Hand-over note after the visit to the rental firm

They hire out palletizing cells to feed mills, bottlers and cement works, a season at a time. They want a floor-mounted palletizing robot arm with four axes, for 300 kg on the tool face. We would build 300 a year.

**The work.** It picks whole layers, up to 1,200 × 1,000 mm, from a conveyor, with the tool face 600 mm above the floor and up to 2,800 mm from the swivel axis. It stacks them with the tool face 200 to 1,800 mm high and 1,300 to 2,500 mm out. The load must stay level everywhere. Pallets stand at both sides and behind, so it swivels 160° each way, and the gripper turns 270° each way. A quarter turn with the full load at 2,800 mm may take 2 s. It must come back to within 1 mm.

**Hard use.** Units move every few months, by forklift and through 1,400 mm openings, so 2,100 kg is the limit. Tenants write their own programs and will overrun: swivel and arms need hard ends, and what a crash spoils must come off with hand tools. Tenants also do the greasing, with a gun and without dismantling joints.

**Surroundings.** Dust and splashes, IP54, 45 °C. Supply is three-phase 200 V, 9.5 kW. The controller has its own cabinet.

**What it must fit.**
- Their floor plates have eight M20 anchors, at (±320, ±270) and (±270, ±320) mm from the centre.
- Their grippers use the 125 mm bolt circle of ISO 9409-1, with ten M10 screws, two 10 mm dowels and a 63 mm spigot.
- Each gripper needs five 10 mm air hoses, 24 control wires and an empty 12 mm bore tube for a fieldbus.

**Our side.** We are founders and machinists. We have no stamping or die-casting tools and will get none for this.

# The design

**1. What 300 kg asks of the joints.** The load weighs 300 × 9.81 = 2.94 kN. At 2.8 m it tilts the swivel by 8.2 kN·m, before the arm's own weight. For a quarter turn in 2 s at 90°/s, 1 s goes on speeding up and 1 s on slowing down. The load's inertia is 300 × 2.8² = 2,350 kg·m², and I estimate 1,500 for the arm. That needs 3,850 × 1.57 = 6.0 kN·m.

**2. Two swinging arms, not a column or a motor at each joint.**
- A column with a sliding beam puts the 8.2 kN·m on a carriage. With rollers 0.5 m apart that is 16 kN each, on rails open to cement dust.
- A motor and reducer at the elbow weigh about 85 kg and load the shoulder by another 85 × 9.81 × 1.25 = 1.0 kN·m. A further drive would have to keep the load level.
- I take a lower arm of 1,250 and an upper arm of 1,400 mm, on a shoulder 270 ahead of the swivel axis and 880 up. The flange sits 250 ahead of the wrist pivot. The controller keeps the angle between the arms within 27° to 169.5°, which gives 3,159 mm of reach.

**3. Rods keep the load level.** Two parallelograms, joined by a bell crank at the elbow, carry the turret's attitude to the wrist. The load's moment about the wrist pivot is 2.94 × 0.25 = 0.74 kN·m. The lower rod's lever is shortest with the arm 45° back, at 117 mm, so the load alone puts 0.74 / 0.117 = 6.3 kN into it. Both rods are rectangular steel tube, 4 mm thick, with welded cast eyes. Stock tube gives both lengths without a long casting.

**4. Both arm drives sit at the shoulder.** The left one turns the lower arm. The right one turns a crank, whose push rod moves the upper arm's tail.
- Each has a 35 N·m motor (88 peak) and a 159:1 reducer: 35 × 159 × 0.85 = 4.73 kN·m rated, 11.9 peak.
- The upper arm needs 2.94 × 1.4 = 4.1 kN·m for the load. An iron counterweight on the crank offsets most of the arm's own weight, and I estimate 4.3 in all.
- The motors point outward on one line: 310 + 306 on the left and 319 + 306 on the right make 1,241 mm.

**5. Springs carry part of the lower arm.** With the lower arm level its drive would hold an estimated 7.9 kN·m, far over its rating. Three nested coil springs in a rocking can pull on the arm's hub. They give 17.9 kN at a lever of 193 mm, or 3.5 kN·m, and leave 4.4. A gas cylinder would be smaller, but a tenant would have to watch its pressure.

**6. The swivel is hollow.** The harness needs the axis, so the motor stands 315 mm off it and drives through an idler. The ratio is 35.61 × 112 / 20 = 199:1, with 4.9 kN·m rated and 12.25 peak. The reducer's own bearings take 30 kN·m of tilt. Each gear mesh has at most 0.36 mm of play. Two of them, behind the reducer, move the load by 0.72 / 140 / 35.61 × 2,800 = 0.4 mm.

**7. The wrist turns a layer.** A 1,200 × 1,000 layer has 300 × (1.2² + 1.0²) / 12 = 61 kg·m². Reaching 195°/s in 0.5 s takes 61 × 6.8 = 415 N·m. The hollow drive gives 490 rated and 1,225 peak.

**8. Iron where it is stiff, aluminium at the far end.** Base, turret, both arms, crank and push rod are ductile iron. The bell crank and wrist housing are A356, because their weight hangs on the elbow. The turret's wall thickens inward from 20 to 32 mm where it carries the shoulder drives. The crease beside the lower arm's hub slot is estimated to be near the iron's fatigue limit, and is the first place to test. A crack there could drop arm and load, so the arm must be made stronger there before release. Still to be worked out are the stress in the crease, at full load and in a crash, and the wall and radius that bring it well below the limit while the harness keeps its way through the slot.

**9. Cables twist on the axis.** Sixteen leads and hoses rise as one 68 mm bundle in a 105 mm tube, clamped below the deck and high in the turret. The thickest have 564 mm of straight run, so half a turn is 180 / 0.564 = 319° per metre. Every lead is therefore bought for ±360° per metre; ordinary ±180° cable will not do. At elbow and wrist the bundle lies flat round a waist in the hub.

**10. Most overruns end on parts that can be spared.** A lug on the turret pushes a swinging dog against a pad of soft aluminium, one degree past half a turn. Polyurethane buffers end the arms' travel, and a finger on the crank ends the upper arm's downward swing. That finger and its block are cast on crank and turret, so they can't be swapped. Before release the block must become a separate piece, screwed to the turret, that crushes before the finger breaks and still stops the arm. Its metal, length and backing are still to be worked out. The drive's peak alone presses on it with 11.9 / 0.217 = 55 kN, so it must crush above that and below what finger and turret bear. It must also let through the gauge pin that finds the lower arm upright. The model still lacks both this separate block and the stronger lower arm that section 8 asks for. At full reach and speed the swivel carries an estimated 5.5 kJ, which crushes the pad.

**Making, at 300 a year**
- Housings and links: sand castings, with 1.5° of draft on the arms and most bosses, 3 mm of stock on machined faces and cores for the hollow ones.
- Pins and trunnions: turned and ground 42CrMo4. Gears: hobbed and hardened 16MnCr5.
- Covers (2.5 mm) and panels (4 mm): laser-cut sheet, which needs no dies.
- Bundle inserts: moulded EPDM.

**Bought**
- Three equal 5.5 kW motors and one of 1.3 kW, all with brakes and absolute encoders.
- Four cycloidal reducers, bearings, seals, connectors, clamps and buffers.
- A fan for the swivel motor, which stands in the turret's bay.

**Assembly**
1. Turn the turret upside down. Fit the swivel gear, reducer, base and lower harness clamp, then turn them over.
2. Fit the upper harness clamp, motor stand and swivel motor.
3. Join lower arm, crank, counterweight, push rod and the balancer's eye on the bench. Lower them between the cheeks and fit both shoulder drives.
4. Fit the upper arm, bell crank, wrist and levelling rods.
5. Close the balancer in a press, hang it in a sling and screw its rod into the eye. Jack its piston until the can's sockets line up with the turret's brackets, and fit the trunnions.
6. Grease the pivots, fit the connector box and stop dog, draw in the harness and close the covers.

**Service**
- Thirteen pivot rooms each have a nipple and an outlet plug, so old grease leaves without dismantling. Reducers have a filling port and an outlet.
- Gauge-pin holes find reference positions of swivel and arms.
- The backup battery changes from outside, through a small door.

**Check against the brief**

| Target | Verdict |
|---|---|
| 300 kg, four axes | Holding isn't shown: by estimate the upper arm takes 4.3 and the lower arm 4.4 of 4.73 kN·m. That margin is thin, so both sums must be redone with weighed parts and the motors' torque at 45 °C, then holding and fatigue tested. Strength missed at the crease beside the lower arm's hub slot |
| 2,800 mm at 600 high | Met, about 3,159 |
| 200 to 1,800 high, 1,300 to 2,500 out | Met: the nearest place is 1,156 at worst, the farthest 2,789 at 1,800 high |
| Load level | Met by the linkage, whose rods are as long as their arms, 1,250 and 1,400 |
| Swivel 160°, gripper 270° each way | Met, 180° and 360° |
| Quarter turn in 2 s | Not shown yet: 2 s takes 6.0 kN·m, which the reducer bears. That the motor gives the 6,000 / 199 / 0.85 = 35 N·m for it, up to 3,000 rpm, must be checked on its torque curve; heating in steady work to be tested |
| Within 1 mm | To be tested; swivel gear play is 0.4, and the reducer's lost motion, still to be had from its maker, comes on top |
| 1,400 mm opening | Met, 1,241 wide |
| 2,100 kg | Met, 1,820 |
| Moving by forklift | Open: the base has eight M16 threads for shipping brackets, but the brackets aren't in the model. Their shape and the folded arm's balance on the forks are to be worked out |
| Hard ends, hand tools | Ends are fitted, 1° past each range. Pads, dog and buffers are screwed on; what the arms' buffers and the finger bear at speed is to be worked out, crash and access to be tested. Spare parts missed at the upper arm's lower end, where finger and block are cast on |
| Greasing without dismantling | Nipples are fitted; a gun's way to the inner trunnion, behind the crank, and a key's way to the shoulder reducers' outlets, inside the hub, to be tested |
| IP54, 45 °C, 9.5 kW | To be tested. The 2 s quarter turn of section 1 peaks at 6.0 × 1.57 / 0.85 = 11 kW, so what the supply bears for that moment must be worked out first |
| 200 V supply | Met, all four motors are for 200 V |
| Anchors, tool face, gripper services | Met: eight 22 mm holes at the places given; 63 mm bore, ten M10 and two 10 mm dowel holes on 125 mm; five 10 mm hoses, 24 wires, 12 mm bore tube |
| No stamping or die casting | Met, sand castings and laser-cut sheet |

**Trade-offs I accept**
- All motors reach top speed only in their intermittent range.
- The lower arm's full forward travel is only reached with the upper arm at least 10.5° below level.
- Pads, dog and buffers are renewed after a crash at speed.

design.py (build123d, millimetres) builds the pieces and their assembly, and ends with product, the parts list, where each made piece names the folder of its shop programs. Its other words: bodies: what moves as one, the first standing still; joins: how the copies of a body hold; joints: a tree, each at 0 in the pose drawn; stops: copies that meet at the end of a range; loops: pins that close a linkage; couples: gears, screws, belts and cables; springs: their two ends; cables: drawn only; order: each copy with the way it comes from, and how far; show: about six seconds of the product at work; stands: false if it is held, hung or bolted down; mounted: what a wall, door or bench holds; yearly: how many are made in a year; spec: the ratings, loads, sizes and flows of such a product; drives: what moves each axis; tools: tool points with their payload; tolerances: datums, sizes and fits that matter, by piece. Part 1 of 6:

FILE: design.py
"""Four-axis palletizing robot for 300 kg.

Every link is drawn in the robot's own directions: x forward, y to its left, z up, about the link's first pivot.
An outline is a list of corners (u, v, radius). A row is a section of a lofted link. A profile is a list of (radius, height, chamfer).
"""
import functools
import math
from collections import defaultdict, namedtuple

from build123d import *


# ---------------------------------------------------------------- linkage and pose
SHOULDER_X, SHOULDER_Z = 270, 880
LOWER_ARM, UPPER_ARM = 1250, 1400
WRIST_REACH, WRIST_DROP = 250, 300
CRANK_X, CRANK_Z = -458, 40  # crank pin from the shoulder, tail pin from the elbow
LOWER_ROD_X, LOWER_ROD_Z = -314, 148  # lower rod's pins from shoulder and elbow
UPPER_ROD_X, UPPER_ROD_Z = 440, 354  # upper rod's pins from elbow and wrist pivot
LEAN = -31.5  # lower arm from upright; the upper arm is level
S_RANGE, L_RANGE, U_RANGE, T_RANGE = (-180, 180), (-45, 90), (-120, 15.5), (-360, 360)
ARM_ANGLE = (27, 169.5)  # between lower and upper arm, which is 90 + L + U; the larger gives the rated reach
PAYLOAD_KG, MASS_KG = 300, 1820

# ---------------------------------------------------------------- shop allowances
DRAFT, STOCK, LEAD_IN, EDGE_BREAK = 1.5, 3, 0.8, 0.4
SLIP, RUN, REGISTER, PILOT = 0.06, 0.05, 0.16, 0.04  # play of a sleeve or hub, of a running fit, of a cap or lid, and of a reducer or motor in its pilot
PRESS, SEATED, CONE, SNUG = 0.05, 0.04, 0.02, 0.014  # interference of a pin, of a bearing's outer ring, of a tapered cone, and of a thin or small ring
PITCH = {3: 0.5, 4: 0.7, 5: 0.8, 6: 1, 8: 1.25, 10: 1.5, 12: 1.75, 16: 2, 20: 2.5}
CLEARANCE = {3: 3.4, 4: 4.5, 5: 5.5, 6: 6.6, 8: 9, 10: 11, 12: 13.5, 16: 17.5, 20: 22}
CAP_HEAD = {3: (5.5, 2.5), 4: (7, 3), 5: (8.5, 4), 6: (10, 5), 8: (13, 6), 10: (16, 8), 12: (18, 10), 16: (24, 14), 20: (30, 17)}  # ISO 4762: head, key
TOOLING = 8  # holes by which a casting is screwed to its fixture
MILL_POINT, JIG_POINT = 140, 118  # of the drills that end a blind hole
FINE, COVER, PANEL = 1.5, 2.5, 4  # fine pitch; sheet of covers and panels
SHIM, CHROME = 0.5, 0.015  # under each pivot's cap, chosen at assembly; plating of the balancer's rod
FACE_RING, FACE_RING_ROOM = 2, (5.3, 1.5)  # O-ring under a motor; its recess is so much wider than the pilot, and so deep

# ---------------------------------------------------------------- bought units
# The reducers have their makers' outside diameters and ratings
Motor = namedtuple("Motor", "square length pilot pilot_h pcd bolt flange shaft shaft_l key key_top tap plug")
MAIN_MOTOR = Motor(180, 306, 114.3, 4, 200, 12, 20, 35, 55, 10, 20.5, 8, 44)
WRIST_MOTOR = Motor(130, 205, 110, 5, 145, 8, 12, 22, 40, 6, 13.5, 6, 30)
Reducer = namedtuple("Reducer", "out bore height discs pilot case flange flange_z pcd count bolt orbit crank planet planet_z posts sunk", defaults=(0,))
SWIVEL_REDUCER = Reducer(375, 120, 120, (47, 85), 390, (12, 116), 486, (21, 56), 440, 24, 12, 118, 30, 42, (122, 134), (100, 165), 13)
SHOULDER_REDUCER = Reducer(240, 58, 116, (47, 81), 276, (12, 137), 325, (106, 130), 300, 16, 12, 72, 30, 43, (2, 14), (55, 107))
WRIST_REDUCER = Reducer(160, 57, 92, (37, 63), 180, (14, 92), 222, (14, 77), 206, 32, 6, 58, 16, 21, (93, 101), (46, 68))
SWIVEL_STAGE, SHOULDER_RATIO, WRIST_STAGE, ECCENTRIC = 35.61, 159, 32.54, 1.2
CARRIER_BOLTS = [(190, (-22.5, -7.5, 7.5, 22.5)), (136, (-11, 11))]  # through each post of a shoulder reducer: circle, and angles from the post's middle
SWIVEL_OUTLET, WRIST_OUTLET = (6, 165, -105), (5, 70, 15)  # the old grease leaves through the carrier: diameter, radius, angle
Sleeve = namedtuple("Sleeve", "bore nose flange seat top pcd bolt")  # a hollow reducer's input, which takes the centre gear
SWIVEL_SLEEVE, WRIST_SLEEVE = Sleeve(120, 130, 190, 146, 195, 166, 8), Sleeve(58, 65, 96, 112, 146, 83, 5)
Ring = namedtuple("Ring", "d D w")  # a bearing, seal or nut: bore, outside, width
HUB_BEARING, PINION_BEARING, IDLER_BEARING = Ring(220, 270, 24), Ring(60, 85, 13), Ring(25, 52, 20.6)
SWIVEL_BEARING, SWIVEL_SEAL = Ring(130, 165, 18), Ring(115, 140, 12)
WRIST_BEARING, WRIST_SEAL = Ring(65, 85, 10), Ring(55, 72, 8)
TRUNNION_BEARING, IDLER_NUT, ROD_BUSH, ELBOW_RING_SEAL = Ring(40, 62, 22), Ring(25, 38, 7), Ring(40, 48, 60), Ring(70, 90, 10)

# ---------------------------------------------------------------- pivots
# A back-to-back pair is w wide over its cones. Each of its bearings is T wide, and its cup, C wide, ends T - C short of the cone.
Pair = namedtuple("Pair", "d D w T C")
ROD_PAIR, LINK_PAIR, BELL_PAIR = Pair(35, 62, 52, 18, 14), Pair(50, 80, 44, 20, 15.5), Pair(60, 95, 78, 23, 17.5)  # 32007X, 32010X, 32012X
NUT_ROOM = 13  # from the cap's face to the cones
Cap = namedtuple("Cap", "d bore thick spigot abutment pcd count bolt")  # its spigot reaches the cup; inside the abutment's diameter the cage runs free
ROD_CAP = Cap(100, 62, 9, NUT_ROOM + ROD_PAIR.T - ROD_PAIR.C, 59, 84, 4, 6)
LINK_CAP = Cap(120, 80, 9, NUT_ROOM + LINK_PAIR.T - LINK_PAIR.C, 77, 102, 4, 6)
BELL_CAP = Cap(130, 95, 9, NUT_ROOM + BELL_PAIR.T - BELL_PAIR.C, 91, 113, 4, 6)
FORK_CAP, ELBOW_CAP = Cap(120, 80, 9, 13, 73, 100, 4, 6), Cap(156, 110, 12, 8, 103, 134, 6, 8)  # the fork's cap has a bolt circle of its own, so that it fits nowhere else
CAP_WALL, ELBOW_HUB = 3.5, (104, 20)  # of a spigot; the raised middle of the elbow's cap and ring: across, high
Pivot = namedtuple("Pivot", "name pair seal nut cap housing eye head head_pcd")  # overhung pin in a matched pair of tapered bearings
ROD_PIVOT = Pivot("Rod", ROD_PAIR, Ring(42, 56, 7), Ring(35, 52, 8), ROD_CAP, 76, 44, 68, 55)
LINK_PIVOT = Pivot("Link", LINK_PAIR, Ring(60, 75, 8), Ring(50, 70, 11), LINK_CAP, 68, 70, 90, 76)
BELL_PIVOT = Pivot("Bell", BELL_PAIR, Ring(70, 85, 8), Ring(60, 80, 11), BELL_CAP, 102, 0, 0, 0)
# Grease goes in at a pivot's cap, through the rollers, and out in front of the seal, by a plug that is taken out meanwhile.
GREASE_WAY, PLUG_SUNK = (4, 35), 1.5  # the outlet's drilling: across, deep
PIVOT_GAP, PIN_HEAD, SEAL_LIP, LAND_STEP, LAND = 4, 8, 2, 1, 40  # a pin's pressed lands are each a step wider than what goes in before them
Fork = namedtuple("Fork", "name bearing seal cap ear gap")  # a pin pressed into the middle link, one tapered bearing in each ear
LINK_FORK = Fork("Fork", Ring(50, 80, 20), Ring(60, 80, 8), FORK_CAP, 44, 3)
ELBOW_FORK = Fork("Elbow", Ring(70, 110, 25), Ring(85, 110, 10), ELBOW_CAP, 46, 4)
PUSH_Y, TAIL_HALF, ELBOW_HALF, WRIST_HALF = -90, 28, 100, 104  # middle of the push rod; half widths inside the three forks
LOWER_ROD_Y, UPPER_ROD_Y, BELL_Y = 347, 171, 278

# ---------------------------------------------------------------- base and connector box
FOOT, ANCHOR_OUT, ANCHOR_IN, ANCHOR_D = 40, 320, 270, 22
BASE_HALF = [(360, 52, 10), (322, 105, 25), (322, 225, 25), (360, 268, 14), (360, 338, 16), (338, 360, 16), (255, 360, 16), (150, 296, 25)]
BASE_HALF += [(0, 345, 320), (-150, 296, 25), (-215, 360, 16), (-338, 360, 16), (-360, 338, 16), (-360, 128, 12), (-250, 128, 8)]
FOOT_RELIEF = (150, 12)  # under both sides, between the feet: long, high
DRUM_R, DRUM_TOP, DRUM_WALL, DECK_UNDER, DECK, DECK_BORE = 245, 192, 20, 146, 176, 108
DECK_PCD, DECK_BOLT, DECK_ANGLES = 290, 20, [group + step for group in (0, 120, 240) for step in (-20, 0, 20)]
DUCT_X, DUCT_Z, DUCT_HALF, DUCT_WINDOW, DUCT_BOLTS, DUCT_DOWELS, DUCT_WALL = -258, 84, 121, (124, 92), (172, 72), 180, 20
BOX_REAR, BOX_FRONT, BOX_HALF, BOX_FLOOR, BOX_TOP, BOX_WALL, DUCT_TOP = -520, -408, 120, 16, 326, 12, 156
PANEL_SIZE, PANEL_Z, PANEL_BOLTS = (266, 300), 160, (246, 280)
BOX_MOUTH, PANEL_GASKET, DUCT_SEAL = (208, 262), (232, 294, 3, 2, 2), (145, 113, 6, 4, -1)  # foam: width, height, thickness, its rebate's depth and play
DOG_X, DOG_LENGTH, DOG_WIDTH, DOG_THICK, DOG_SWING, DOG_CHEEK = -484, 122, 30, 24.7, 24, (240, 22)  # the cheeks: across both, and high
# The dog stops on a pad of soft aluminium in each cheek. The loaded arm at full reach and speed brings 5.5 kJ, and crushes the pad
# over DOG_CRUSH more degrees of the dog, under 7 of the turret, with 210 kN at most on a lug that bears 320; pad and dog are then renewed.
CRUSH_PAD, CRUSH_PAD_FROM, CRUSH_SCREW, DOG_CRUSH = (50, 50, 20), 38, 15, 21  # along the dog, across it, thick; from the dog's pin; its screw, behind its middle
DOG_PIN, DOG_SHOULDER, DOG_SUNK, DOG_THREAD = 20, 35, 10, (16, 22)  # its shoulder screw, which is let into the box so that the shoulder takes the shear
DOG_LUG, DOG_LUG_TOP, DOG_CLEAR = [(300, 52, 0), (404, 12, 5)], 351, 4  # its flank throws the dog over, and its tip stops on it; the rest of the turret passes the dog
Buffer = namedtuple("Buffer", "d h")
BUFFER, ARM_BUFFER, BUFFER_STUD, OVERTRAVEL = Buffer(50, 25), Buffer(70, 40), 15, 1  # a stop is met so many degrees past the range
SWIVEL_GAUGE = (-90, 160, 272)  # the swivel's home: angle, and the heights of the gauge's holes in drum and skirt

# what the base panel carries, seen from behind
AIR_PORTS, BUS_PORT, USER_PORT = [(-24, 70), (6, 70), (-36, 40), (-6, 40), (24, 40)], (58, 108), (72, 30)
POWER_PORTS, ENCODER_PORT, EARTH_PORT = [(16, -58), (72, -62)], (-80, 34), (-70, 106)
POWER_SOCKET, ENCODER_SOCKET, USER_SOCKET, PORT_THREAD = (44, 112), (30, 62), (44, 34), 20  # hoods; flange and shell; M20 x 1
AIR_THREAD = (16.662, 1.337)  # pipe thread 3/8, ISO 7-1
DOOR_AT, DOOR_SIZE, DOOR_WAY, DOOR_BOLTS, DOOR_GASKET = (-59, -68), (94, 102), (70, 80), (82, 90), (2, 1.6)  # the gasket: free and squeezed
BOARD_AT, BOARD_SIZE, BOARD_HOLES, BOARD_LIFT, BATTERY_AT, BATTERY = (0, 17), (64, 40), (56, 32), 8, (0, -22), (50, 29, 16)  # on the door
BOARD_PLUGS = [(-16, 7), (-16, -7), (17, 0)]  # battery, second battery while it is changed, encoders

# ---------------------------------------------------------------- turret
SKIRT_R, RIM_R, RIM_UNDER, RIM_TOP, TURRET_FLOOR, TURRET_WALL, CHEEK_WALL = 236, 350, 296, 328, 336, 20, 32
TUB = [(315, -290, 303, -298, 295, 280, 285), (450, -290, 303, -298, 295, 280, 285), (705, -290, 418, -302, 295, 280, 120), (800, -290, 446, -302, 295, 280, 45), (1010, -290, 446, -302, 295, 280, 45)]  # z, x0, x1, y0, y1, rear and front radius
TUB_WALLS = (TURRET_WALL, TURRET_WALL, CHEEK_WALL, CHEEK_WALL, CHEEK_WALL)  # at each row; the wall thickens inward where it carries the cheeks
TUB_SIDE = [(-330, 300, 0), (480, 300, 0), (480, 810, 0), (270, 1000, 0), (140, 1000, 0), (72, 935, 30), (24, 935, 8), (24, 600, 40), (-330, 600, 0)]
NOSE_TOP, BAY_FRONT, BAY_REAR, BAY_SIDE, BAY_STEP = 705, 74, -215, -104, 432
LEFT_OUTPUT, RIGHT_OUTPUT, CHEEK_R, CHEEK_IN, CHEEK_OUT = 150, -159, 192, 76, 147  # cheeks are measured from the reducers' output faces
PLATE_D, PLATE_RIM, PLATE_FACE, PLATE_BOSS, PLATE_SINK = 334, 150, 160, 250, 8
STOP_RING_R, STOP_RING_Y, STOP_HOLE_R, STOP_HOLES = 255, (-280, -250), 220, range(-15, 151, 15)
LEFT_WINDOW = [(98, 672, 14), (98, 528, 22), (158, 528, 22), (210, 580, 22), (210, 660, 14)]
RIGHT_WINDOW = [(106, 662, 20), (106, 520, 20), (178, 520, 20), (230, 590, 20), (222, 662, 20)]
RIGHT_RECESS = [(94, 745, 16), (94, 490, 16), (165, 490, 30), (320, 668, 14), (190, 682, 120)]
POST = [(322, -46, 58, 262, 314, 10), (440, -46, 58, 272, 334, 10), (560, -46, 58, 278, 356, 10), (640, -46, 58, 280, 360, 10), (930, -46, 58, 280, 360, 10)]
POST_ROOM, POST_ROOM_X = [(255, 400, 0), (284, 400, 20), (324, 574, 16), (255, 574, 0)], (-20, 30)  # cored out of the post's root, from inside the tub
POST_RELIEF, POST_FILLET = [(-100, 600, 0), (24, 600, 45), (24, 1000, 0), (-100, 1000, 0)], 40  # room for the balancer, and the fillet at the post's root
POST_BLEND, POST_BLEND_Z = [(-30, 282, 0), (-30, 330, 0), (-44, 330, 0), (-48, 294, 30), (-110, 272, 0), (-106, 264, 0)], (520, 600)  # from its rear face into the tub
WING = [(40, 600, 10), (40, 945, 10), (-120, 990, 30), (-250, 975, 60), (-400, 921, 60), (-436, 830, 60), (-416, 700, 130), (-300, 604, 120)]
WING_BOSSES = [(-192, 716, 20), (-192, 648, 26)]
SHELF, SHELF_Z = [(46, 335, 8), (46, 432, 20), (-84, 448, 25), (-250, 378, 25), (-250, 335, 8)], (852, 892)
POST_BRACKET = [(30, 870, 8), (2, 1028, 8), (-90, 1028, 8), (-156, 870, 8)]
REAR_BRACKET = [(-215, 420, 8), (-215, 610, 30), (-262, 720, 60), (-268, 880, 20), (-392, 880, 20), (-410, 715, 50), (-488, 680, 12), (-488, 648, 12), (-280, 420, 8)]
REAR_POCKET = [(-312, 510, 12), (-312, 640, 14), (-440, 640, 10)]
STOP_HORN, STOP_HORN_Y, STOP_PAD = [(362, 628, 8), (436, 666, 60), (518, 730, 14), (518, 756, 3), (438, 756, 4), (380, 700, 8)], (-229, -151), (479, 756)
HORN_WEB, HORN_WEB_Y = [(368, 640, 10), (432, 674, 40), (456, 770, 10), (430, 770, 10), (384, 712, 10)], (-258, -222)  # it ties the horn to the cheek
HORN_POCKET, HORN_POCKET_DEEP = [(426, 684, 5), (504, 738, 5), (448, 738, 6)], 14
RING_MARK, RING_MARK_HOLES = (4, 84), [(24, 278), (64, 278)]  # the stop ring's zero mark, about the shoulder
BACK_STOP_Y, WEIGHT_STOP = -226, (-254, -162, 434)  # buffers for the lower arm leaning back and for the counterweight
FINGER_R, FINGER_ANGLES, FINGER_Y, BLOCK_Y, BLOCK_ANGLE = (199, 236), (203, 224), -247, -231, 64  # the crank's finger and the stop ring's block end U below
L_GAUGE, U_GAUGE, GAUGE_D = 75, 150, 12  # holes of the stop ring through which a gauge pin finds the lower arm upright, and the crank at -30
RIM_STEP, RIM_HOLES, WALL_BOSSES = (26, 58, 322, 5), (325, (-80, -66), 14), [(269, 294, 623), (30, 365, 657)]  # angles, radius, depth; radius, angles, diameter
CLAMP_SEAT, CLAMP_PEDESTAL = 460, (36, 104)
STAND_ANGLE, STAND_R, STAND_SEAT, STAND_FOOT, STAND_HEIGHT = -101.5, 315, 378, 20, 177
STAND_HALF = [(47, 38, 20), (14, 93, 14), (-112, 108, 25), (-192, 66, 20), (-198, 0, 90)]
STAND_REST, STAND_REST_Z = [(-132, -364, 8), (-12, -364, 8), (12, -320, 8), (-152, -320, 8)], 356  # it passes over the stop dog
STAND_BOLTS, STAND_DOWELS, STAND_PLAY, STAND_PAD_SIZE, IDLER_PIN = [(0, 80), (-100, 94), (-170, 62)], (-50, 86), 0.2, (360, 236), 32
Gear = namedtuple("Gear", "module teeth low high")  # spur gears; heights in the turret or the wrist
SWIVEL_PINION, SWIVEL_IDLER, SWIVEL_GEAR = Gear(2.5, 20, 320, 350), Gear(2.5, 60, 322, 347), Gear(2.5, 112, 322, 347)
WRIST_PINION, WRIST_GEAR, BACKLASH = Gear(2, 29, -161, -139), Gear(2, 81, -160, -140), 0.12
SWIVEL_GEAR_HUB, WRIST_GEAR_HUB, END_PLAY = 138, 70, 0.4  # a centre gear's hub holds its bearing up by the inner ring, so far from the housing's shoulder
SWIVEL_GEAR_SEAT, WRIST_GEAR_SEAT = SWIVEL_BEARING.D + PILOT, WRIST_BEARING.D + PILOT  # the tooth load stands still on the outer rings, so they may slide
SHROUD_BACK, SHROUD_FACE, SHROUD_Z, SHROUD_SHEET, SHROUD_BEND, SHROUD_PLUG = -25, 124, (-73, 292), 1.5, 2, (272, 24)  # about the swivel motor's flange
FAN, FAN_THICK, FAN_BOLTS, FAN_Z, SHROUD_BOLTS, SHROUD_WINDOW = 120, 25, 105, 14, ((34, 58), -12), [(-34, 144, 12), (34, 144, 12), (34, 244, 12), (-34, 244, 12)]
GEAR_FLOOR, PINION_ROOM, IDLER_ROOM, PINION_BEARING_Z, SWIVEL_TUBE_TOP = 310, 32, 82, 403, 396  # the rooms by their radii

# ---------------------------------------------------------------- lower arm, crank, counterweight, push rod
HUB_R, HUB_FLAT, HUB_RIGHT, HUB_LEFT, HUB_ROOM, ARM_WALL, EAR_R = 166, -154, -135, 156, 141, 14, 82
ARM = [(40, -110, 150, -131, 150, 22), (170, -64, 145, -131, 150, 22), (270, -47, 144, -131, 149, 22), (400, -44, 144, -131, 142, 22), (540, -44, 144, -131, 132, 22)]
ARM += [(850, -44, 144, -132, 132, 22), (1000, -46, 141, -141, 141, 20), (1100, -54, 123, -144, 144, 16), (1180, -66, 97, -144, 144, 14), (1250, -74, 72, -144, 144, 14)]
SCOOP = [(165, 700, 0), (300, 700, 0), (300, 1400, 0), (-200, 1400, 0), (-200, 1050, 0), (2, 1125, 25)]
FORK_WAY, FORK_WAY_WIDE, FORK_WAY_R = [(-28, 950, 0), (160, 950, 0), (160, 1200, 0), (-24, 1200, 0)], 128, 48  # for the harness; the swivel's torque goes round its corners
FORK_FLOOR, FORK_PAD = 1060, [(112, 810, 0), (56, 900, 60), (-12, 1078, 0), (140, 1078, 0), (140, 810, 0)]  # the floor's underside, and the thick wall round the way
FORK_LIP = [(-120, 1030, 0), (-52, 1030, 0), (-33, 1140, 0), (-120, 1140, 0)]  # off the fork's rear lip, where the stretched upper arm's tail lies
STRETCH_POCKET_R, STRETCH_FLOOR = 29, 28  # the stretched arms' buffer is let into the rear wall: its pocket, and the iron behind it
HUB_SLOT = [(-100, -200, 0), (116, -200, 0), (116, -75, 40), (45, -20, 45), (45, 112, 44), (-48, 112, 44), (-48, 20, 45), (-100, -10, 30)]
ARM_LUG = [(26, 196, 10), (40, 180, 10), (80, 166, 4), (80, 312, 25), (54, 346, 20), (-4, 346, 20), (-28, 312, 25)]
LUG_EAR, LUG_EAR_Y = [(-3, 258, 4), (40, 262, 6), (40, 330, 12), (-14, 330, 10), (-28, 312, 25)], -246  # outside the finger's sweep
ARM_COVER, ARM_COVER_Z = (150, 170), (615, 925)
CRANK_RING_R, CRANK_RING_Y, CRANK_WEB, CRANK_PARTING, CRANK_HOLLOW = 176, (-230, -139), -167, -170, 52
HUB_RING, HUB_RING_PCD, HUB_RING_GAP, HUB_FLOAT = Ring(170, 232, 8), 200, 0.5, 2  # it clamps the hub bearing on the crank's nose, which is so much shorter; the outer ring's end float
HUB_RING_ANGLES = [between + step for between in (0, 120, 240) for step in (-20, 20)]  # clear of the reducer's screws
CRANK_ARM, CRANK_ARM_Y = [(-90, 122, 10), (-270, 72, 300), (-458, 96, 40), (-590, 62, 10), (-590, -92, 10), (-520, -92, 30), (-420, -32, 80), (-280, -50, 200), (-90, -135, 10)], (-197, -143)
WEIGHT_X, WEIGHT_PLATE, WEIGHT_SEAT, WEIGHT_BOLTS = -605, 34, (-360, -137, -100, 70), (-299, -15, 76, 104)
WEIGHT = [  # x, then the corners (y, z) of the section there: inner top, inner bottom, outer bottom, widest, outer top
    (-607, (-142, 84), (-136, -254), (-430, -230), (-560, -40), (-470, 84)),
    (-660, (-144, 82), (-138, -249), (-420, -224), (-545, -40), (-455, 82)),
    (-745, (-147, 74), (-141, -232), (-372, -206), (-480, -40), (-400, 74)),
    (-815, (-150, 56), (-144, -175), (-300, -160), (-380, -36), (-325, 56)),
    (-858, (-156, 30), (-150, -100), (-240, -95), (-275, -30), (-255, 30)),
]
WEIGHT_RADII, WEIGHT_WAY = (28, 28, 30, 70, 30), (-263, 110, 54)
WEIGHT_ROOM = [
    (-664, (-201, 25), (-196, -189), (-388, -169), (-472, -40), (-422, 25)),
    (-745, (-205, 16), (-200, -170), (-334, -151), (-406, -40), (-362, 16)),
    (-796, (-209, -2), (-203, -122), (-272, -112), (-320, -38), (-292, -2)),
]
PUSH_ROD = [(30, -40, 20), (52, 40, 40), (12, 150, 150), (-112, 325, 110), (-112, 850, 80), (-52, 925, 70), (-52, 1015, 90), (14, 1110, 150), (52, 1215, 40), (20, 1296, 20)]
PUSH_ROD += [(-40, 1290, 20), (-262, 985, 220), (-262, 310, 200), (-104, 106, 300), (-45, -30, 20)]
PUSH_THICK, PUSH_HOLES, LINK_BOSS_R = 44, [(-110, 950, 50), (-228, 625, 24)], 62

# ---------------------------------------------------------------- upper arm, bell crank, rods
JOINT_X, JOINT_FLANGE, JOINT_Z, JOINT_BOLT_Z, JOINT_BOLT_Y, UPPER_WALL = 275, 20, (-14, 200), (1, 185), (-80, -48, -16, 16, 48, 80), 10
ELBOW = [(-458, -14, 94, -159, -21, 14), (-380, 4, 122, -159, -21, 14), (-300, 15, 148, -150, -6, 14), (-200, 22, 176, -112, 58, 16), (-100, 18, 194, -92, 92, 16)]
ELBOW += [(0, -4, 197, -92, 92, 16), (110, -2, 197, -92, 92, 16), (262, -2, 196, -92, 92, 16)]
ELBOW_HUB_R, ELBOW_COVER, ELBOW_COVER_AT, ELBOW_WAY = 79, (146, 146), (168, 104), [(170, 50), (-130, 40)]  # the way's ends, with their corner radii
ELBOW_FLOOR = [(-240, -20, 0), (-240, 36, 0), (-130, 48, 60), (-40, 44, 60), (60, 28, 60), (250, 22, 0), (250, -20, 0)]  # it makes up for the way
ELBOW_BLEND, ELBOW_BLEND_HALF = [(-124, 60, 0), (-124, 24, 0), (-81, 17, 30), (-72, -24, 0), (66, -38, 0), (82, -1, 30), (132, 3, 0), (132, 60, 0)], 86  # from the hub into the underside
ELBOW_MARK_AT, ELBOW_MARK_SIZE = (14, 138, -57), (66, 28)  # a pad with two holes on the right side: place and slant; size
TAIL_SLOT = [(-560, -80, 0), (-250, -80, 0), (-292, 20, 20), (-384, 62, 30), (-384, 200, 0), (-560, 200, 0)]
FOREARM = [(285, 16, 170, -86, 86, 18), (400, 21, 170, -84, 84, 18), (560, 20, 162, -80, 80, 18), (800, -2, 135, -76, 76, 18), (1090, -32, 102, -72, 72, 18)]
FOREARM += [(1200, -46, 90, -85, 85, 16), (1310, -57, 75, -99, 99, 14), (1400, -56, 58, -100, 100, 14)]
FOREARM_ROOT = (22, 164, -80, 80, 18)  # the first row of its core, so that the wall thickens towards the flange
FOREARM_WAY = [(-80, 110, 20), (-80, 0, 20), (-48, -90, 20), (90, -90, 20), (90, 110, 20)]  # about the wrist pivot
FOREARM_COVER, FOREARM_COVER_AT, FOREARM_SLOPE = (160, 108), (865, -13), 5.9
FOREARM_HOLES, FOREARM_HOLE, FOREARM_RIM = [(1262, -52, 5.9), (470, 21, 0)], (76, 56), (12, 6)  # in the underside: place and slope; size; the rim's width and height
FOREARM_RIB, FOREARM_RIB_Y = [(290, -12, 0), (312, -12, 20), (480, 23, 0), (290, 23, 0)], (60, 68)  # two, from the flange along the underside
BELL_WEB, BELL_WEB_Y = [(0, -40, 30), (462, 345, 15), (440, 388, 15), (-130, 226, 6), (-130, 40, 6)], (203, 223)
BELL_REAR_WEB = [(-125, 36, 222, 204, 222, 4), (-210, 84, 200, 236, 254, 4), (-290, 122, 178, 266, 284, 4)]
BELL_TOP = [(-314, 128, 188, 255, 316, 8), (-220, 156, 214, 230, 316, 8), (-130, 181, 238, 201, 314, 8), (120, 252, 308, 201, 296, 8), (440, 344, 396, 201, 262, 8)]
BELL_UNDER = [(-314, 104, 150, 256, 315, 8), (-220, 56, 100, 231, 304, 8), (-140, 16, 58, 200, 288, 8), (0, -52, -12, 200, 268, 8)]
BELL_FRONT = [(20, -44, -16, 202, 250, 6), (230, 134, 162, 202, 240, 6), (440, 320, 348, 202, 236, 6)]
ROD_BOSS_R, BELL_HUB_R = 53, 67
Rod = namedtuple("Rod", "length deep wide wall neck")  # box tube between two cast eyes
LOWER_ROD, UPPER_ROD, EYE_R, EYE_PLUG = Rod(LOWER_ARM, 60, 50, 4, 120), Rod(UPPER_ARM, 60, 60, 4, 200), 38, 25
EYE_NECK_HOLES = [(70, -12), (70, 12)]  # on the upper rod

# ---------------------------------------------------------------- wrist
WRIST_LEFT, WRIST_WALL, WRIST_FLOOR, WRIST_SEAT, WRIST_EAR_R, HORN_R = 145, 18, -187, -195, 72, 59
WRIST_SIDE = [(-14, -44, 15), (16, -92, 30), (122, -187, 14), (389, -187, 14), (389, 18, 45), (466, 125, 50), (466, 268, 80), (482, 354, 20), (400, 390, 20), (338, 292, 160), (36, 54, 15)]
WRIST_ROOM = [(-120, -20, 0), (20, -56, 10), (136, -163, 12), (371, -163, 12), (371, 24, 40), (448, 131, 36), (448, 292, 10), (384, 312, 10), (330, 330, 0), (200, 400, 0), (-120, 400, 0)]
WRIST_FRONT = [(-260, -150, 0), (-102, -150, 14), (72, 262, 40), (72, 450, 0), (-260, 450, 0)]
WRIST_RIB = [(-24, -47, 10), (14, -94, 30), (120, -186, 12), (200, -186, 8), (200, -104, 8), (128, -86, 50), (72, 10, 30), (30, 45, 10)]
WRIST_MOTOR_Y, WRIST_MOTOR_Z, WRIST_MOTOR_PAD, WRIST_TUBE_TOP = -110, -95, 32, -98
WRIST_COVER, WRIST_COVER_AT, WRIST_PADS = (62, 84), (304, 122), [(135, 26, 44, 44), (255, -92, 104, 26)]
WRIST_BOSS_R, WRIST_NOSE_BOSS = 26, (389, -12, -82)  # in the middle of the long pad; on the front face
WRIST_PANEL_X, WRIST_PANEL_Z, WRIST_PANEL_END, WRIST_PANEL_FLAP, WRIST_PANEL_FOOT = (262, 358), 178, -128, 62, 42
WRIST_AIR, WRIST_USER, WRIST_BUS = [(0, 94), (-16, 70), (16, 70), (-16, 40), (16, 40)], (0, -4), (0, -50)
FLANGE_D, FLANGE_STEP, FLANGE_RIM, FLANGE_H, FLANGE_SEAT, FLANGE_BORE, FLANGE_PCD = 160, 8, 186, 32, 28, 63, 125
FLANGE_BOLT_PCD, FLANGE_SINK = (85, 133), 12
MARK_R, MARK_WIDE, MARK_THICK, MARK_Z = 130, 30, 20, 7  # the flange's zero mark
POINTER_R, POINTER_Z, POINTER_WIDE, POINTER_LONG = 142, -187, 26, 96  # the strip that points at it, and its screws' height

# ---------------------------------------------------------------- harness
Clamp = namedtuple("Clamp", "name insert bore stem thread")
CLAMP_STEM, CLAMP_POST, DECK_POST, POST_THREAD, CLAMP_STUD = 50, 100, 40, 12, 20
ARM_CLAMP, SWIVEL_CLAMP = Clamp("Harness clamp", "Wrist bundle insert", 52, CLAMP_STEM, 12), Clamp("Swivel harness clamp", "Motor bundle insert", 71, 60, 15)
LEAD_BEND, LAID_BEND, FLEXED_BEND = 50, 3.2, 3.5  # a thin lead's radius; a thick one's in diameters, and that of the main motors' cables
INSERT_SQUEEZE, INSERT_THICK, CABLE_GRIP = 1, 20, 0.5  # each clamp closes on a rubber insert, which is so much larger, and whose holes are so much smaller than their cables
BASE_CLAMP_X, CLAMP_X, CLAMP_Y, WRIST_CLAMP = -120, 124, 33, (175, 10, -112)  # the clamp under the deck; the two posts in the turret; the wrist's clamp, on its boss
DIP_X = (-232, -160)  # between these the duct's two bundles come down to the base's clamp, and join
ARCH_END, ARCH_FALL, ARCH_TO_CLAMP = (97, -CLAMP_Y, 750), 45, 43  # the bundle's arch passes right of the balancer's lug, and falls along the lower arm's hub into the turret's clamp
SUPPORT_WEB, SUPPORT_EDGE = 102, 16  # the front of the cable support's web; from its holes to its edges
ELBOW_DRUM, WRIST_DRUM, DRUM_WIDTH = 45, 38, 112  # at elbow and wrist the bundle lies flat, round a waist in the hub
# Two bundles of 48 lie side by side in the duct: the wrist's on the left, the main motors' on the right.
Lane = namedtuple("Lane", "d r angle side flat", defaults=(0,))  # a cable's place in its bundle, from below round to the left; its y where the bundle is flat
BUNDLE_Y, BUNDLE_Z, DUCT_SPREAD = 33, 96, 1.2  # in the duct's seal, where the lanes lie so much further apart
POWER_LANES, SIGNAL_LANES, FAN_LANE = [Lane(20, 13, a, -1) for a in (300, 60, 180)], [Lane(8, 19, a, -1) for a in (240, 0, 120)], Lane(5, 22, 338, -1)  # S, L, U
MOTOR_LANES = [*POWER_LANES, *SIGNAL_LANES, FAN_LANE]
BUNDLE = [(10, 14), (10, 25), (10, 47), (10, 36), (10, -14), (11, -26), (8, -49), (11, -38)]  # round the fieldbus tube: five hoses, user, encoder, power
WRIST_LANES = [Lane(d, 18.5, 45 * k, 1, flat) for k, (d, flat) in enumerate(BUNDLE)] + [Lane(15, 0, 0, 1)]
# Through the swivel they are one round bundle on the axis: each lane's radius and angle there.
SWIVEL_PLACES = [(23, 270), (0, 0), (23, 204), (29, 237), (17, 318), (29, 168), (29, 310)]
SWIVEL_PLACES += [(28, 10), (28, 36), (29, 94), (17, 111), (29, 135), (18, 154), (17, 19), (26, 343), (20, 65)]
SWIVEL_LANES = {lane: lane._replace(r=r, angle=angle) for lane, (r, angle) in zip(MOTOR_LANES + WRIST_LANES, SWIVEL_PLACES)}

# ---------------------------------------------------------------- spring balancer
TRUNNION_X, TRUNNION_Z, CAN_Y, BALANCER_ARM, CAN_FLOAT = -330, 872, 160, 205, 1  # the can floats sideways into line with its eye
CAN_R, CAN_WALL, CAN_BORE, CAN_REAR, CAN_MOUTH, CAN_PCD, CAN_PORT = 152, 13, 262, -238, 280, 283, 70
CAN_PAD, BRACKET_IN, BRACKET_OUT, TRUNNION_SEAT, TRUNNION_FLANGE, TRUNNION_PCD = 160, 164, 197, 64, 126, 104
TRUNNION_BOSS_R, TRUNNION_GROOVE, TRUNNION_LOCK = 70, (60, -22, -10), 40  # the inner trunnion's groove: diameter, from, to; its set screw
TRUNNION_HEAD, TRUNNION_JACKS = 104, 84  # its head, and the circle of two M10 in it, by which it is jacked out again
TRUNNION_RACEWAY = 48  # under the needles of an NA 4908, where its two rings part
LID_THICK, LID_NOSE, BALANCER_EYE_NECK, BALANCER_THREAD, BALANCER_STUD, BALANCER_ROD = 20, 6, 84, 24, 28, 486
PISTON_D, PISTON_BACK, PISTON_STEP, PISTON_HUB, PISTON_SEAT, PORT_PCD, LID_REGISTER = 254, 14, 8, 24, 28, 92, 3
ROD_TAIL, ROD_SOCKET, PISTON_PLAY = 21, (12, 12), 0.3  # the nut's thread; the hexagon socket in it: across, deep
Coil = namedtuple("Coil", "outer wire turns free seat hand")  # nested, each on its own step of piston and lid
SPRINGS = {"Outer spring": Coil(250, 20, 7.5, 730, 0, "right"), "Middle spring": Coil(198, 16, 9, 685, PISTON_STEP, "left"), "Inner spring": Coil(154, 13, 11, 625, 2 * PISTON_STEP, "right")}


# ================================================================ places
def facing(normal, across):
    return lambda x, y, z: Location(Plane((x, y, z), across, normal))


top, under = facing((0, 0, 1), (1, 0, 0)), facing((0, 0, -1), (1, 0, 0))
left, right = facing((0, 1, 0), (1, 0, 0)), facing((0, -1, 0), (1, 0, 0))
front, rear = facing((1, 0, 0), (0, 1, 0)), facing((-1, 0, 0), (0, -1, 0))
FLIP, HERE = Rot(180, 0, 0), Location()


def up(z):
    return Pos(0, 0, z)


def polar(r, degrees):
    return r * math.cos(math.radians(degrees)), r * math.sin(math.radians(degrees))


def circle(at, pcd, count, start=None):
    """Places on a bolt circle; count may be a list of angles."""
    angles = [(180 / count if start is None else start) + 360 * k / count for k in range(count)] if isinstance(count, int) else count
    return [at * Pos(*polar(pcd / 2, a)) for a in angles]


def corners(at, wide, high):
    return [at * Pos(u * wide / 2, v * high / 2) for u in (-1, 1) for v in (-1, 1)]


def mirrored(half):
    return [*half, *[(u, -v, r) for u, v, r in half[::-1] if v]]


def oblong(u0, u1, v0, v1, r):
    return [(u0, v0, r), (u1, v0, r), (u1, v1, r), (u0, v1, r)]


def window(wide, high, r, u=0, v=0):
    return oblong(u - wide / 2, u + wide / 2, v - high / 2, v + high / 2, r)


def sector(r0, r1, a0, a1, r):
    return [(*polar(radius, a), r) for radius, a in ((r0, a0), (r1, a0), (r1, a1), (r0, a1))]


def radial(r, degrees, z):
    return Rot(0, 0, degrees) * front(r, 0, z)


SHOULDER = Pos(SHOULDER_X, 0, SHOULDER_Z)
LEFT_DRIVE, RIGHT_DRIVE = left(0, LEFT_OUTPUT, 0), right(0, RIGHT_OUTPUT, 0)
STAND = Rot(0, 0, STAND_ANGLE) * Pos(STAND_R, 0, STAND_SEAT)
IDLER_X = -SWIVEL_PINION.module * (SWIVEL_PINION.teeth + SWIVEL_IDLER.teeth) / 2
WRIST_OUTPUT = Pos(WRIST_REACH, 0, FLANGE_SEAT - WRIST_DROP)
EYE_X, EYE_Z = (a + b for a, b in zip((SHOULDER_X - TRUNNION_X, SHOULDER_Z - TRUNNION_Z), polar(-BALANCER_ARM, -LEAN)))
EYE_DISTANCE, CAN_TILT = math.hypot(EYE_X, EYE_Z), -math.degrees(math.atan2(EYE_Z, EYE_X))
PISTON_X = EYE_DISTANCE - BALANCER_EYE_NECK - BALANCER_ROD - PISTON_HUB - PISTON_PLAY
SPRING_FITTED = CAN_MOUTH - PISTON_X - LID_REGISTER  # of the outer spring


def on_lug(y, share):
    """A place on the rear face of the lower arm's lug, a share of the way up; its z points into the lug."""
    foot, back = (Vector(x, y, z) for x, z, _ in (ARM_LUG[0], ARM_LUG[-1]))
    return Location(Plane(foot + (back - foot) * share, foot - back, (foot - back).cross(Vector(0, 1, 0))))


# The buffers' seats: for the lower arm leaning back, and for the two arms folded and stretched.
BACK_STOP = SHOULDER * Rot(0, L_RANGE[0] - OVERTRAVEL, 0) * on_lug(BACK_STOP_Y, 0.66) * up(-BUFFER.h)
FOLD_STOP = Rot(0, ARM_ANGLE[0] - OVERTRAVEL - 90, 0) * on_lug(CRANK_PARTING, 0.6) * up(-BUFFER.h)
STRETCHED_TAIL = (up(LOWER_ARM) * Rot(0, 90 - ARM_ANGLE[1] - OVERTRAVEL, 0) * Pos(CRANK_X, PUSH_Y, CRANK_Z)).position
STRETCH_STOP = rear(*STRETCHED_TAIL) * up(-LINK_BOSS_R - BUFFER.h)


def pivot_at(side, x, eye_y, z, p):
    """The cap's face of an overhung pivot whose eye is centred on eye_y."""
    return side(x, eye_y, z) * up(p.eye / 2 + PIVOT_GAP + p.housing)


def pin_head(at, p):
    return at * up(-p.housing - PIVOT_GAP - p.eye) * FLIP


def sleeve_length(f):
    return f.gap + SEAL_LIP + f.seal.w + 1


def ears(x, y, z, half, f):
    return [side(x, y, z) * up(half + f.gap + f.ear) for side in (left, right)]


POST_PIVOT = pivot_at(left, SHOULDER_X + LOWER_ROD_X, LOWER_ROD_Y, SHOULDER_Z + LOWER_ROD_Z, ROD_PIVOT)
BELL_REAR_PIVOT = pivot_at(right, LOWER_ROD_X, LOWER_ROD_Y, LOWER_ROD_Z, ROD_PIVOT)
BELL_FRONT_PIVOT = pivot_at(left, UPPER_ROD_X, UPPER_ROD_Y, UPPER_ROD_Z, ROD_PIVOT)
HORN_PIVOT = pivot_at(right, UPPER_ROD_X, UPPER_ROD_Y, UPPER_ROD_Z, ROD_PIVOT)
CRANK_PIVOT = left(CRANK_X, PUSH_Y + LINK_PIVOT.housing / 2, CRANK_Z)
BALANCER_PIVOT = left(-BALANCER_ARM, CAN_Y + LINK_PIVOT.housing / 2, 0)
TRUNNIONS = [side(TRUNNION_X, CAN_Y, TRUNNION_Z) * up(BRACKET_OUT) for side in (left, right)]
TRUNNION_SCREW = top(TRUNNION_X, CAN_Y - BRACKET_OUT - sum(TRUNNION_GROOVE[1:]) / 2, TRUNNION_Z + TRUNNION_GROOVE[0] / 2 + TRUNNION_LOCK + 2)


# ================================================================ cast forms
SLOPE = math.tan(math.radians(DRAFT))
ACROSS = {"Z": lambda u, v, w: Vector(u, v, w), "Y": lambda u, v, w: Vector(u, w, v), "X": lambda u, v, w: Vector(w, u, v)}


def outline(points, place, eased=False):
    """A closed wire of lines and corner radii; place turns (u, v) into a point. Eased corners are cubic, for lofts."""
    spots, bends = [Vector(*p[:2]) for p in points], []
    for k, here in enumerate(spots):
        a, b = (spots[k - 1] - here).normalized(), (spots[(k + 1) % len(spots)] - here).normalized()
        r, half = points[k][2] if len(points[k]) > 2 else 0, math.radians(a.get_angle(b)) / 2
        reach = r / math.tan(half) if r else 0
        middle = here + (a + b).normalized() * (r / math.sin(half) - r) if r else None
        bends.append([q and place(q.X, q.Y) for q in (here + a * reach, middle, here + b * reach)])
    edges = []
    for (start, middle, end), following in zip(bends, bends[1:] + bends[:1]):
        if middle and eased:
            rise, lead = (middle - (start + end) / 2) * 4 / 3, (end - start) * 0.24
            edges.append(Edge.make_bezier(start, start + lead + rise, end - lead + rise, end))
        elif middle:
            edges.append(Edge.make_three_point_arc(start, middle, end))
        edges += [Edge.make_line(end, following[0])] if (end - following[0]).length > 1e-6 else []
    return Wire(edges)


def prism(points, w0, w1, axis="Y", edge=0):
    """An outline drawn straight along an axis, its end edges rounded."""
    way = ACROSS[axis](0, 0, 1)
    solid = Solid.extrude(Face(outline(points, lambda u, v: ACROSS[axis](u, v, w0))), way * (w1 - w0))
    return solid.fillet(edge, [e for f in solid.faces().filter_by(Axis((0, 0, 0), way)) for e in f.edges()]) if edge else solid


def slab(points, w0, w1, parting, edge=0, axis="Y"):
    """An outline at the parting, drawn with draft to w0 and w1, its end edges rounded."""
    parting, halves = min(max(parting, w0), w1), []
    for end in (w for w in (w0, w1) if w != parting):
        way, face = ACROSS[axis](0, 0, end - parting), Face(outline(points, lambda u, v: ACROSS[axis](u, v, parting)))
        half = Solid.extrude_taper(face if face.normal_at().dot(way) > 0 else -face, way, DRAFT)
        halves.append(half.fillet(edge, half.faces().sort_by(Axis((0, 0, 0), way))[-1].edges()) if edge else half)
    return halves[0].fuse(*halves[1:]) if halves[1:] else halves[0]

def spun(points, at=HERE):
    """An outline (radius, height, corner radius) turned about the z of a place."""
    return at * Solid.revolve(Face(outline(points, lambda r, z: Vector(r, 0, z))), 360, Axis.Z)


def rod(at, d, z0, z1):
    return at * up(z0) * Solid.make_cylinder(d / 2, z1 - z0)


def boss(at, r, z0, z1, parting, edge=3):
    """A round boss along the z of a place, with draft away from the parting."""
    waist = [(r, parting)] if z0 < parting < z1 else []
    parting = min(max(parting, z0), z1)
    return spun([(0, z0), (r - SLOPE * (parting - z0), z0, edge * (parting > z0)), *waist, (r - SLOPE * (z1 - parting), z1, edge * (parting < z1)), (0, z1)], at)


def evenly(rows, step=45):
    """Rows at even steps, on curves through the given ones that never overshoot them."""
    rates = [[(v - u) / (b[0] - a[0]) for u, v in zip(a, b)] for a, b in zip(rows, rows[1:])]
    slopes = [rates[0], *([2 * p * q / (p + q) if p * q > 0 else 0 for p, q in zip(a, b)] for a, b in zip(rates, rates[1:])), rates[-1]]
    count, out = max(round(abs(rows[-1][0] - rows[0][0]) / step), 4), []
    for i in range(count + 1):
        s = rows[0][0] + (rows[-1][0] - rows[0][0]) * i / count
        k = min(range(len(rows) - 1), key=lambda j: abs(s - rows[j][0]) + abs(s - rows[j + 1][0]) - abs(rows[j + 1][0] - rows[j][0]))
        h = rows[k + 1][0] - rows[k][0]
        t = (s - rows[k][0]) / h
        out.append([(1 + 2 * t) * (1 - t) ** 2 * a + t * (1 - t) ** 2 * h * p + t * t * (3 - 2 * t) * b + t * t * (t - 1) * h * q for a, b, p, q in zip(rows[k], rows[k + 1], slopes[k], slopes[k + 1])])
    return out


def beam(rows, axis, wall=0, ridge=True):
    """A link lofted along X or Z through rows (station, low, high, y0, y1, corner radius), with draft from its middle; with wall, the room inside."""
    wires = []
    for s, a, b, y0, y1, r in evenly(rows):
        a, b, y0, y1, r = a + wall, b - wall, y0 + wall, y1 - wall, max(r - wall, 6)
        lean, mid = SLOPE * (y1 - y0) / 2 * ridge, (y0 + y1) / 2
        points = [(a + lean, y0, r), (b - lean, y0, r), *[(b, mid)] * ridge, (b - lean, y1, r), (a + lean, y1, r), *[(a, mid)] * ridge]
        wires.append(outline(points, lambda u, y: Vector(s, y, u) if axis == "X" else Vector(u, y, s), True))
    return Solid.make_loft(wires)


def chamfered(profile):
    """A turned profile as plain points, its chamfers cut."""
    points = []
    for k, (r, z, *c) in enumerate(profile):
        ways = [(Vector(*q[:2]) - Vector(r, z)).normalized() * c[0] for q in (profile[k - 1], profile[(k + 1) % len(profile)])] if c else [Vector()]
        points += [(round(r + w.X, 3), round(z + w.Y, 3)) for w in ways]
    return points


def section(profile):
    """The sketch that a turned piece is revolved from."""
    with BuildSketch(Plane.XZ) as sketch:
        with BuildLine():
            Polyline(*chamfered(profile), close=True)
        make_face()
    return sketch.sketch


def tube_profile(d, D, z0, z1, c=0.5):
    return [(d / 2, z0, c), (D / 2, z0, c), (D / 2, z1, c), (d / 2, z1, c)]


def tooth_gaps(g):
    """The gaps of a 20 degree involute wheel as solids; a tooth stands on +x."""
    pitch, involute = g.module * g.teeth / 2, lambda a: math.tan(a) - a
    base, root, tip = pitch * math.cos(math.radians(20)), pitch - 1.25 * g.module, pitch + 1.1 * g.module
    half = lambda r: math.degrees((math.pi * g.module + 2 * BACKLASH) / (4 * pitch) - involute(math.radians(20)) + involute(math.acos(min(base / r, 1))))
    radii = [max(base, root) + (tip - max(base, root)) * (k / 4) ** 1.3 for k in range(5)]
    flanks = [[Vector(*polar(r, side * half(r)), g.low - 1) for r in radii] for side in (-1, 1)]
    feet = [Vector(*polar(root, side * half(root)), g.low - 1) for side in (-1, 1)]
    edges = [*(Edge.make_spline(f) for f in flanks), Edge.make_line(*feet), Edge.make_line(flanks[0][-1], flanks[1][-1])]
    edges += [Edge.make_line(a, f[0]) for a, f in zip(feet, flanks) if root < base]
    gap = Solid.extrude(Face(Wire.combine(edges)[0]), (0, 0, g.high - g.low + 2))
    return [Rot(0, 0, (k + 0.5) * 360 / g.teeth) * gap for k in range(g.teeth)]


def tip_r(g):
    return g.module * (g.teeth + 2) / 2


# ================================================================ machined features
# Each stands on a place whose z points out of the metal.
Cut = namedtuple("Cut", "kind at d depth other lead", defaults=(0, 0, 0))


def spot(at, d, cored=0, over=STOCK + 2):
    """A round machined face."""
    return [Cut("spot", a, d, over, cored) for a in (at if isinstance(at, list) else [at])]


def flat(at, wide, high, r=10, over=STOCK + 5):
    """An oblong machined face."""
    return [Cut("flat", at, wide, over, high, r)]


def side_milled(at, length, deep):
    """A face on y = 0 that the side of a cutter leaves, from z = 0 up."""
    return flat(at * Pos(0, 10), length, 20, 10, deep)


def rim(at, d):
    """The broken edge round a machined face, whose middle lies within this diameter."""
    return [Cut("rim", a, d) for a in (at if isinstance(at, list) else [at])]


def deburred(holes):
    """Holes that stay open, with their mouths countersunk."""
    return [hole._replace(lead=EDGE_BREAK) for hole in holes]


def exits(holes, wall):
    """Countersinks where these holes come out of a wall."""
    return deburred([hole._replace(at=hole.at * up(-wall) * FLIP, depth=wall / 2) for hole in holes])


def tenon(at, wide, high, r, depth):
    """An oblong plug, milled all round down to its shoulder."""
    return [Cut("tenon", at, wide, depth, high, r)]


def bore(at, d, depth, cored=None, lead=LEAD_IN):
    return [Cut("bore", at, d, depth, d - 2 * STOCK if cored is None else cored, lead)]


def spigot(at, d, depth, outside):
    return [Cut("spigot", at, d, depth, outside, LEAD_IN)]


def drilled(places, d, depth, point=MILL_POINT):
    return [Cut("drill", at, d, depth, point) for at in places]


def tooling(spots, y0, y1, depth=None):
    """Holes along y through these spots (x, z), from both sides if they have a depth."""
    return drilled([side(x, y, z) for x, z in spots for side, y in ((left, y1), (right, y0))[:2 if depth else 1]], TOOLING, depth or y1 - y0 + 1)


def sunk(places, d, depth):
    return [Cut("sink", at, d, depth) for at in places]


def reamed(places, d, depth, point=MILL_POINT):
    return [Cut("ream", at, d, depth, point) for at in places]


def dowel_holes(places, d, depth, play=0.1):
    """The first locates the piece on its dowels; the second, a little wider, only clocks it."""
    return reamed(places[:1], d, depth) + reamed(places[1:], d + play, depth)


def tapped(places, d, depth, pitch=None):
    return [Cut("tap", at, d, depth, pitch or PITCH[d]) for at in places]


def pilot(cut):
    """Diameter and full depth of the drilling under a thread or a reamed hole."""
    return (round((cut.d - cut.other) * 10 + 0.01) / 10, cut.depth + 2 * cut.other) if cut.kind == "tap" else (round(20 * (cut.d - 0.2)) / 20, cut.depth + 0.52)


def removed(cut):
    r, point = cut.d / 2, 1 / math.tan(math.radians(cut.other if cut.kind in ("drill", "ream") else MILL_POINT) / 2)
    if cut.kind == "flat":
        return cut.at * prism(window(cut.d, cut.other, cut.lead), 0, cut.depth, "Z")
    if cut.kind == "tenon":
        return cut.at * (prism(window(cut.d + 30, cut.other + 30, 0), -cut.depth, 2, "Z") - prism(window(cut.d, cut.other, cut.lead), -cut.depth, 2, "Z"))
    if cut.kind == "spot":
        return rod(cut.at, cut.d, 0, cut.depth)
    if cut.kind == "spigot":
        return spun([(r, -cut.depth), (cut.other / 2, -cut.depth), (cut.other / 2, 1), (r - cut.lead - 1, 1), (r, -cut.lead)], cut.at)
    mouth = [(r + cut.lead + 0.2, 0.2), (r, -cut.lead)] if cut.lead else [(r, 0.2)]
    floor = [(0, -cut.depth - r * point * (cut.kind == "drill"))]
    if cut.kind in ("tap", "ream"):
        d, depth = pilot(cut)
        floor = [(d / 2, -cut.depth), (d / 2, -depth), (0, -depth - d / 2 * point)]
    return spun([(0, 0.2), *mouth, (r, -cut.depth), *floor], cut.at)


def rim_wires(part, cut):
    """The outlines of the faces that a rim runs round."""
    plane = Plane(cut.at)
    middles = [(face, plane.to_local_coords(face.center())) for face in part.faces().filter_by(plane)]
    return [face.outer_wire() for face, middle in middles if abs(middle.Z) < 0.01 and middle.length < cut.d / 2]


def machine(cuts):
    """Takes the features out of the part that is being built: faces first, then bores, then holes."""
    for cut in (c for c in cuts if c.kind in ("flat", "tenon")):
        add(removed(cut), mode=Mode.SUBTRACT)
    for kinds in (("spot", "spigot"), ("bore", "sink"), ("drill", "ream", "tap")):
        if tools := [removed(c) for c in cuts if c.kind in kinds]:
            add(tools, mode=Mode.SUBTRACT)


def finished(blank, cuts):
    with BuildPart() as piece:
        add(blank)
        machine(cuts)
        if edges := [edge for cut in cuts if cut.kind == "rim" for wire in rim_wires(piece.part, cut) for edge in wire.edges()]:
            chamfer(edges, EDGE_BREAK)
    return piece.part


def turned(profile, cuts=()):
    with BuildPart() as piece:
        revolve(section(profile), Axis.Z)
        machine(cuts)
    return piece.part


def cored(shell, rooms):
    with BuildPart() as casting:
        add(shell)
        add(rooms, mode=Mode.SUBTRACT)
    return casting.part


def cap_holes(at, cap):
    return circle(at, cap.pcd, cap.count)


def cup_span(b):
    return b.w - 2 * (b.T - b.C)


def housing_cuts(at, p, face=None):
    """Seats for the cups, the seal and the cap of an overhung pivot, and the cage's room behind the cups' shoulder, all from the cap's side."""
    core, floor = p.seal.D - 2 * STOCK, p.housing - SEAL_LIP
    seats = bore(at, p.pair.D - SEATED, p.cap.spigot + cup_span(p.pair), core) + bore(at, p.cap.abutment, floor - p.seal.w, core, 0) + bore(at, p.seal.D, floor, core, 0)
    return spot(at, face or p.cap.d + 12, core) + seats + tapped(cap_holes(at, p.cap), p.cap.bolt, 14)


def housing_core(at, p):
    return rod(at, p.seal.D - 2 * STOCK, -p.housing - STOCK - 2, STOCK + 2)


def eye_cuts(head, p, face=None):
    core = p.seal.d - 2 * STOCK
    return spot(head, face or p.head + 4, core) + bore(head, p.seal.d + LAND_STEP, p.eye + 1, core) + tapped(circle(head, p.head_pcd, 4), 6, 14)


def ear_cuts(at, f, face=None):
    return spot(at, face or f.cap.d + 12, f.bearing.D - 2 * STOCK) + rim(at, f.cap.d) + bore(at, f.bearing.D - SEATED, f.ear - SEAL_LIP) + tapped(cap_holes(at, f.cap), f.cap.bolt, 2 * f.cap.bolt + 2)


def outlet(at, pivot, r, angle):
    """The mouth of a pivot's grease outlet, on a boss of radius r, level with the room between bearing and seal."""
    depth = pivot.housing if isinstance(pivot, Pivot) else pivot.ear
    return at * radial(r, angle, SEAL_LIP + pivot.seal.w + 2.5 - depth)


def outlet_holes(*mouths):
    return drilled(mouths, *GREASE_WAY, JIG_POINT) + tapped(mouths, 10, 11, 1)


def middle_cuts(x, y, z, half, f, d):
    """Both faces and the pin's stepped bore of the link inside a fork."""
    core = f.bearing.d - 2 * STOCK
    near, far = left(x, y + half, z), right(x, y - half, z)
    return spot([near, far], d, core) + bore(near, f.bearing.d + 2 * LAND_STEP, half + 1, core) + bore(far, f.bearing.d + LAND_STEP, half + 1, core)


def cover_holes(at, size):
    return corners(at, size[0] - 20, size[1] - 20)


def cover_cuts(at, size, depth=11):
    return tapped(cover_holes(at, size), 6, depth)


def cover_pad(at, size, depth, stock=0):
    return at * prism(window(size[0] + 2, size[1] + 2, 13), -depth, stock, "Z")


def cover_way(at, size, depth):
    return at * prism(window(size[0] - 36, size[1] - 36, min(size) / 6), -depth, STOCK + 4, "Z")


def motor_holes(at, m):
    return circle(at, m.pcd, 4)


def face_ring_recess(at, m, core):
    return bore(at, m.pilot + FACE_RING_ROOM[0], FACE_RING_ROOM[1], core, 0)


def rebate(at, foam):
    wide, high, _, deep, play = foam
    return flat(at * up(-deep), wide + play, high + play, 11, deep + STOCK + 1)


def nut_pitch(n):
    return FINE if n.d <= 50 else 2


def carrier_holes(at):
    return [hole for pcd, steps in CARRIER_BOLTS for hole in circle(at, pcd, [post + step for post in (60, 180, 300) for step in steps])]


def buffer_holes(places):
    return tapped(places, 10, BUFFER_STUD + 4)


def outlet_cuts(port, z_seat, mouth):
    """From a carrier's port down into the piece, and out sideways to a plug."""
    d, r, angle = port
    reach = math.hypot(mouth.position.X, mouth.position.Y) - r + d
    return drilled([top(*polar(r, angle), z_seat)], d, z_seat - mouth.position.Z) + drilled([mouth], d + 2, reach, JIG_POINT) + tapped([mouth], 10, 12, 1)


# ================================================================ base
DUCT_FACE, PANEL_FACE = rear(DUCT_X, 0, DUCT_Z), rear(BOX_REAR, 0, PANEL_Z)
DECK_HOLES = circle(up(DECK_UNDER) * FLIP, DECK_PCD, DECK_ANGLES)
ANCHORS = [top(u * a, v * b, FOOT) for u in (-1, 1) for v in (-1, 1) for a, b in ((ANCHOR_OUT, ANCHOR_IN), (ANCHOR_IN, ANCHOR_OUT))]
DUCT_PINS = [DUCT_FACE * Pos(u * DUCT_DOWELS / 2, 0) for u in (-1, 1)]
DECK_POST_FOOT = under(BASE_CLAMP_X, 0, DECK_UNDER)
SWIVEL_DRAIN = radial(DRUM_R - 1, SWIVEL_OUTLET[2], (DECK + DECK_UNDER) / 2)


@functools.cache
def base_shell():
    with BuildPart() as shell:
        add(slab(mirrored(BASE_HALF), -STOCK, FOOT, -STOCK, 4, "Z"))
        cove = spun([(0, FOOT - 2), (DRUM_R + 58, FOOT - 2), (DRUM_R - 10, FOOT + 22), (0, FOOT + 22)])
        add(cove & slab(oblong(DUCT_X + 14, 400, -400, 400, 10), 0, 2 * FOOT, 0, 0, "Z"))
        wall = [(0, FOOT - 4), (DRUM_R + 2, FOOT - 4), (DRUM_R - 2, DRUM_TOP, 4)]
        add(spun([*wall, (DRUM_R - 17, DRUM_TOP, 3), (DRUM_R - 20, DECK + 6, 3), (0, DECK + 6)]))
        add(slab(oblong(DUCT_X - STOCK - 3, -180, -DUCT_HALF, DUCT_HALF, 8), -STOCK, DUCT_TOP + 4, -STOCK, 4, "Z"))  # pad for the connector box
        add(prism(window(FOOT_RELIEF[0], 4 * FOOT_RELIEF[1], 6, 0, -FOOT_RELIEF[1]), -400, 400), mode=Mode.SUBTRACT)
    return shell.part
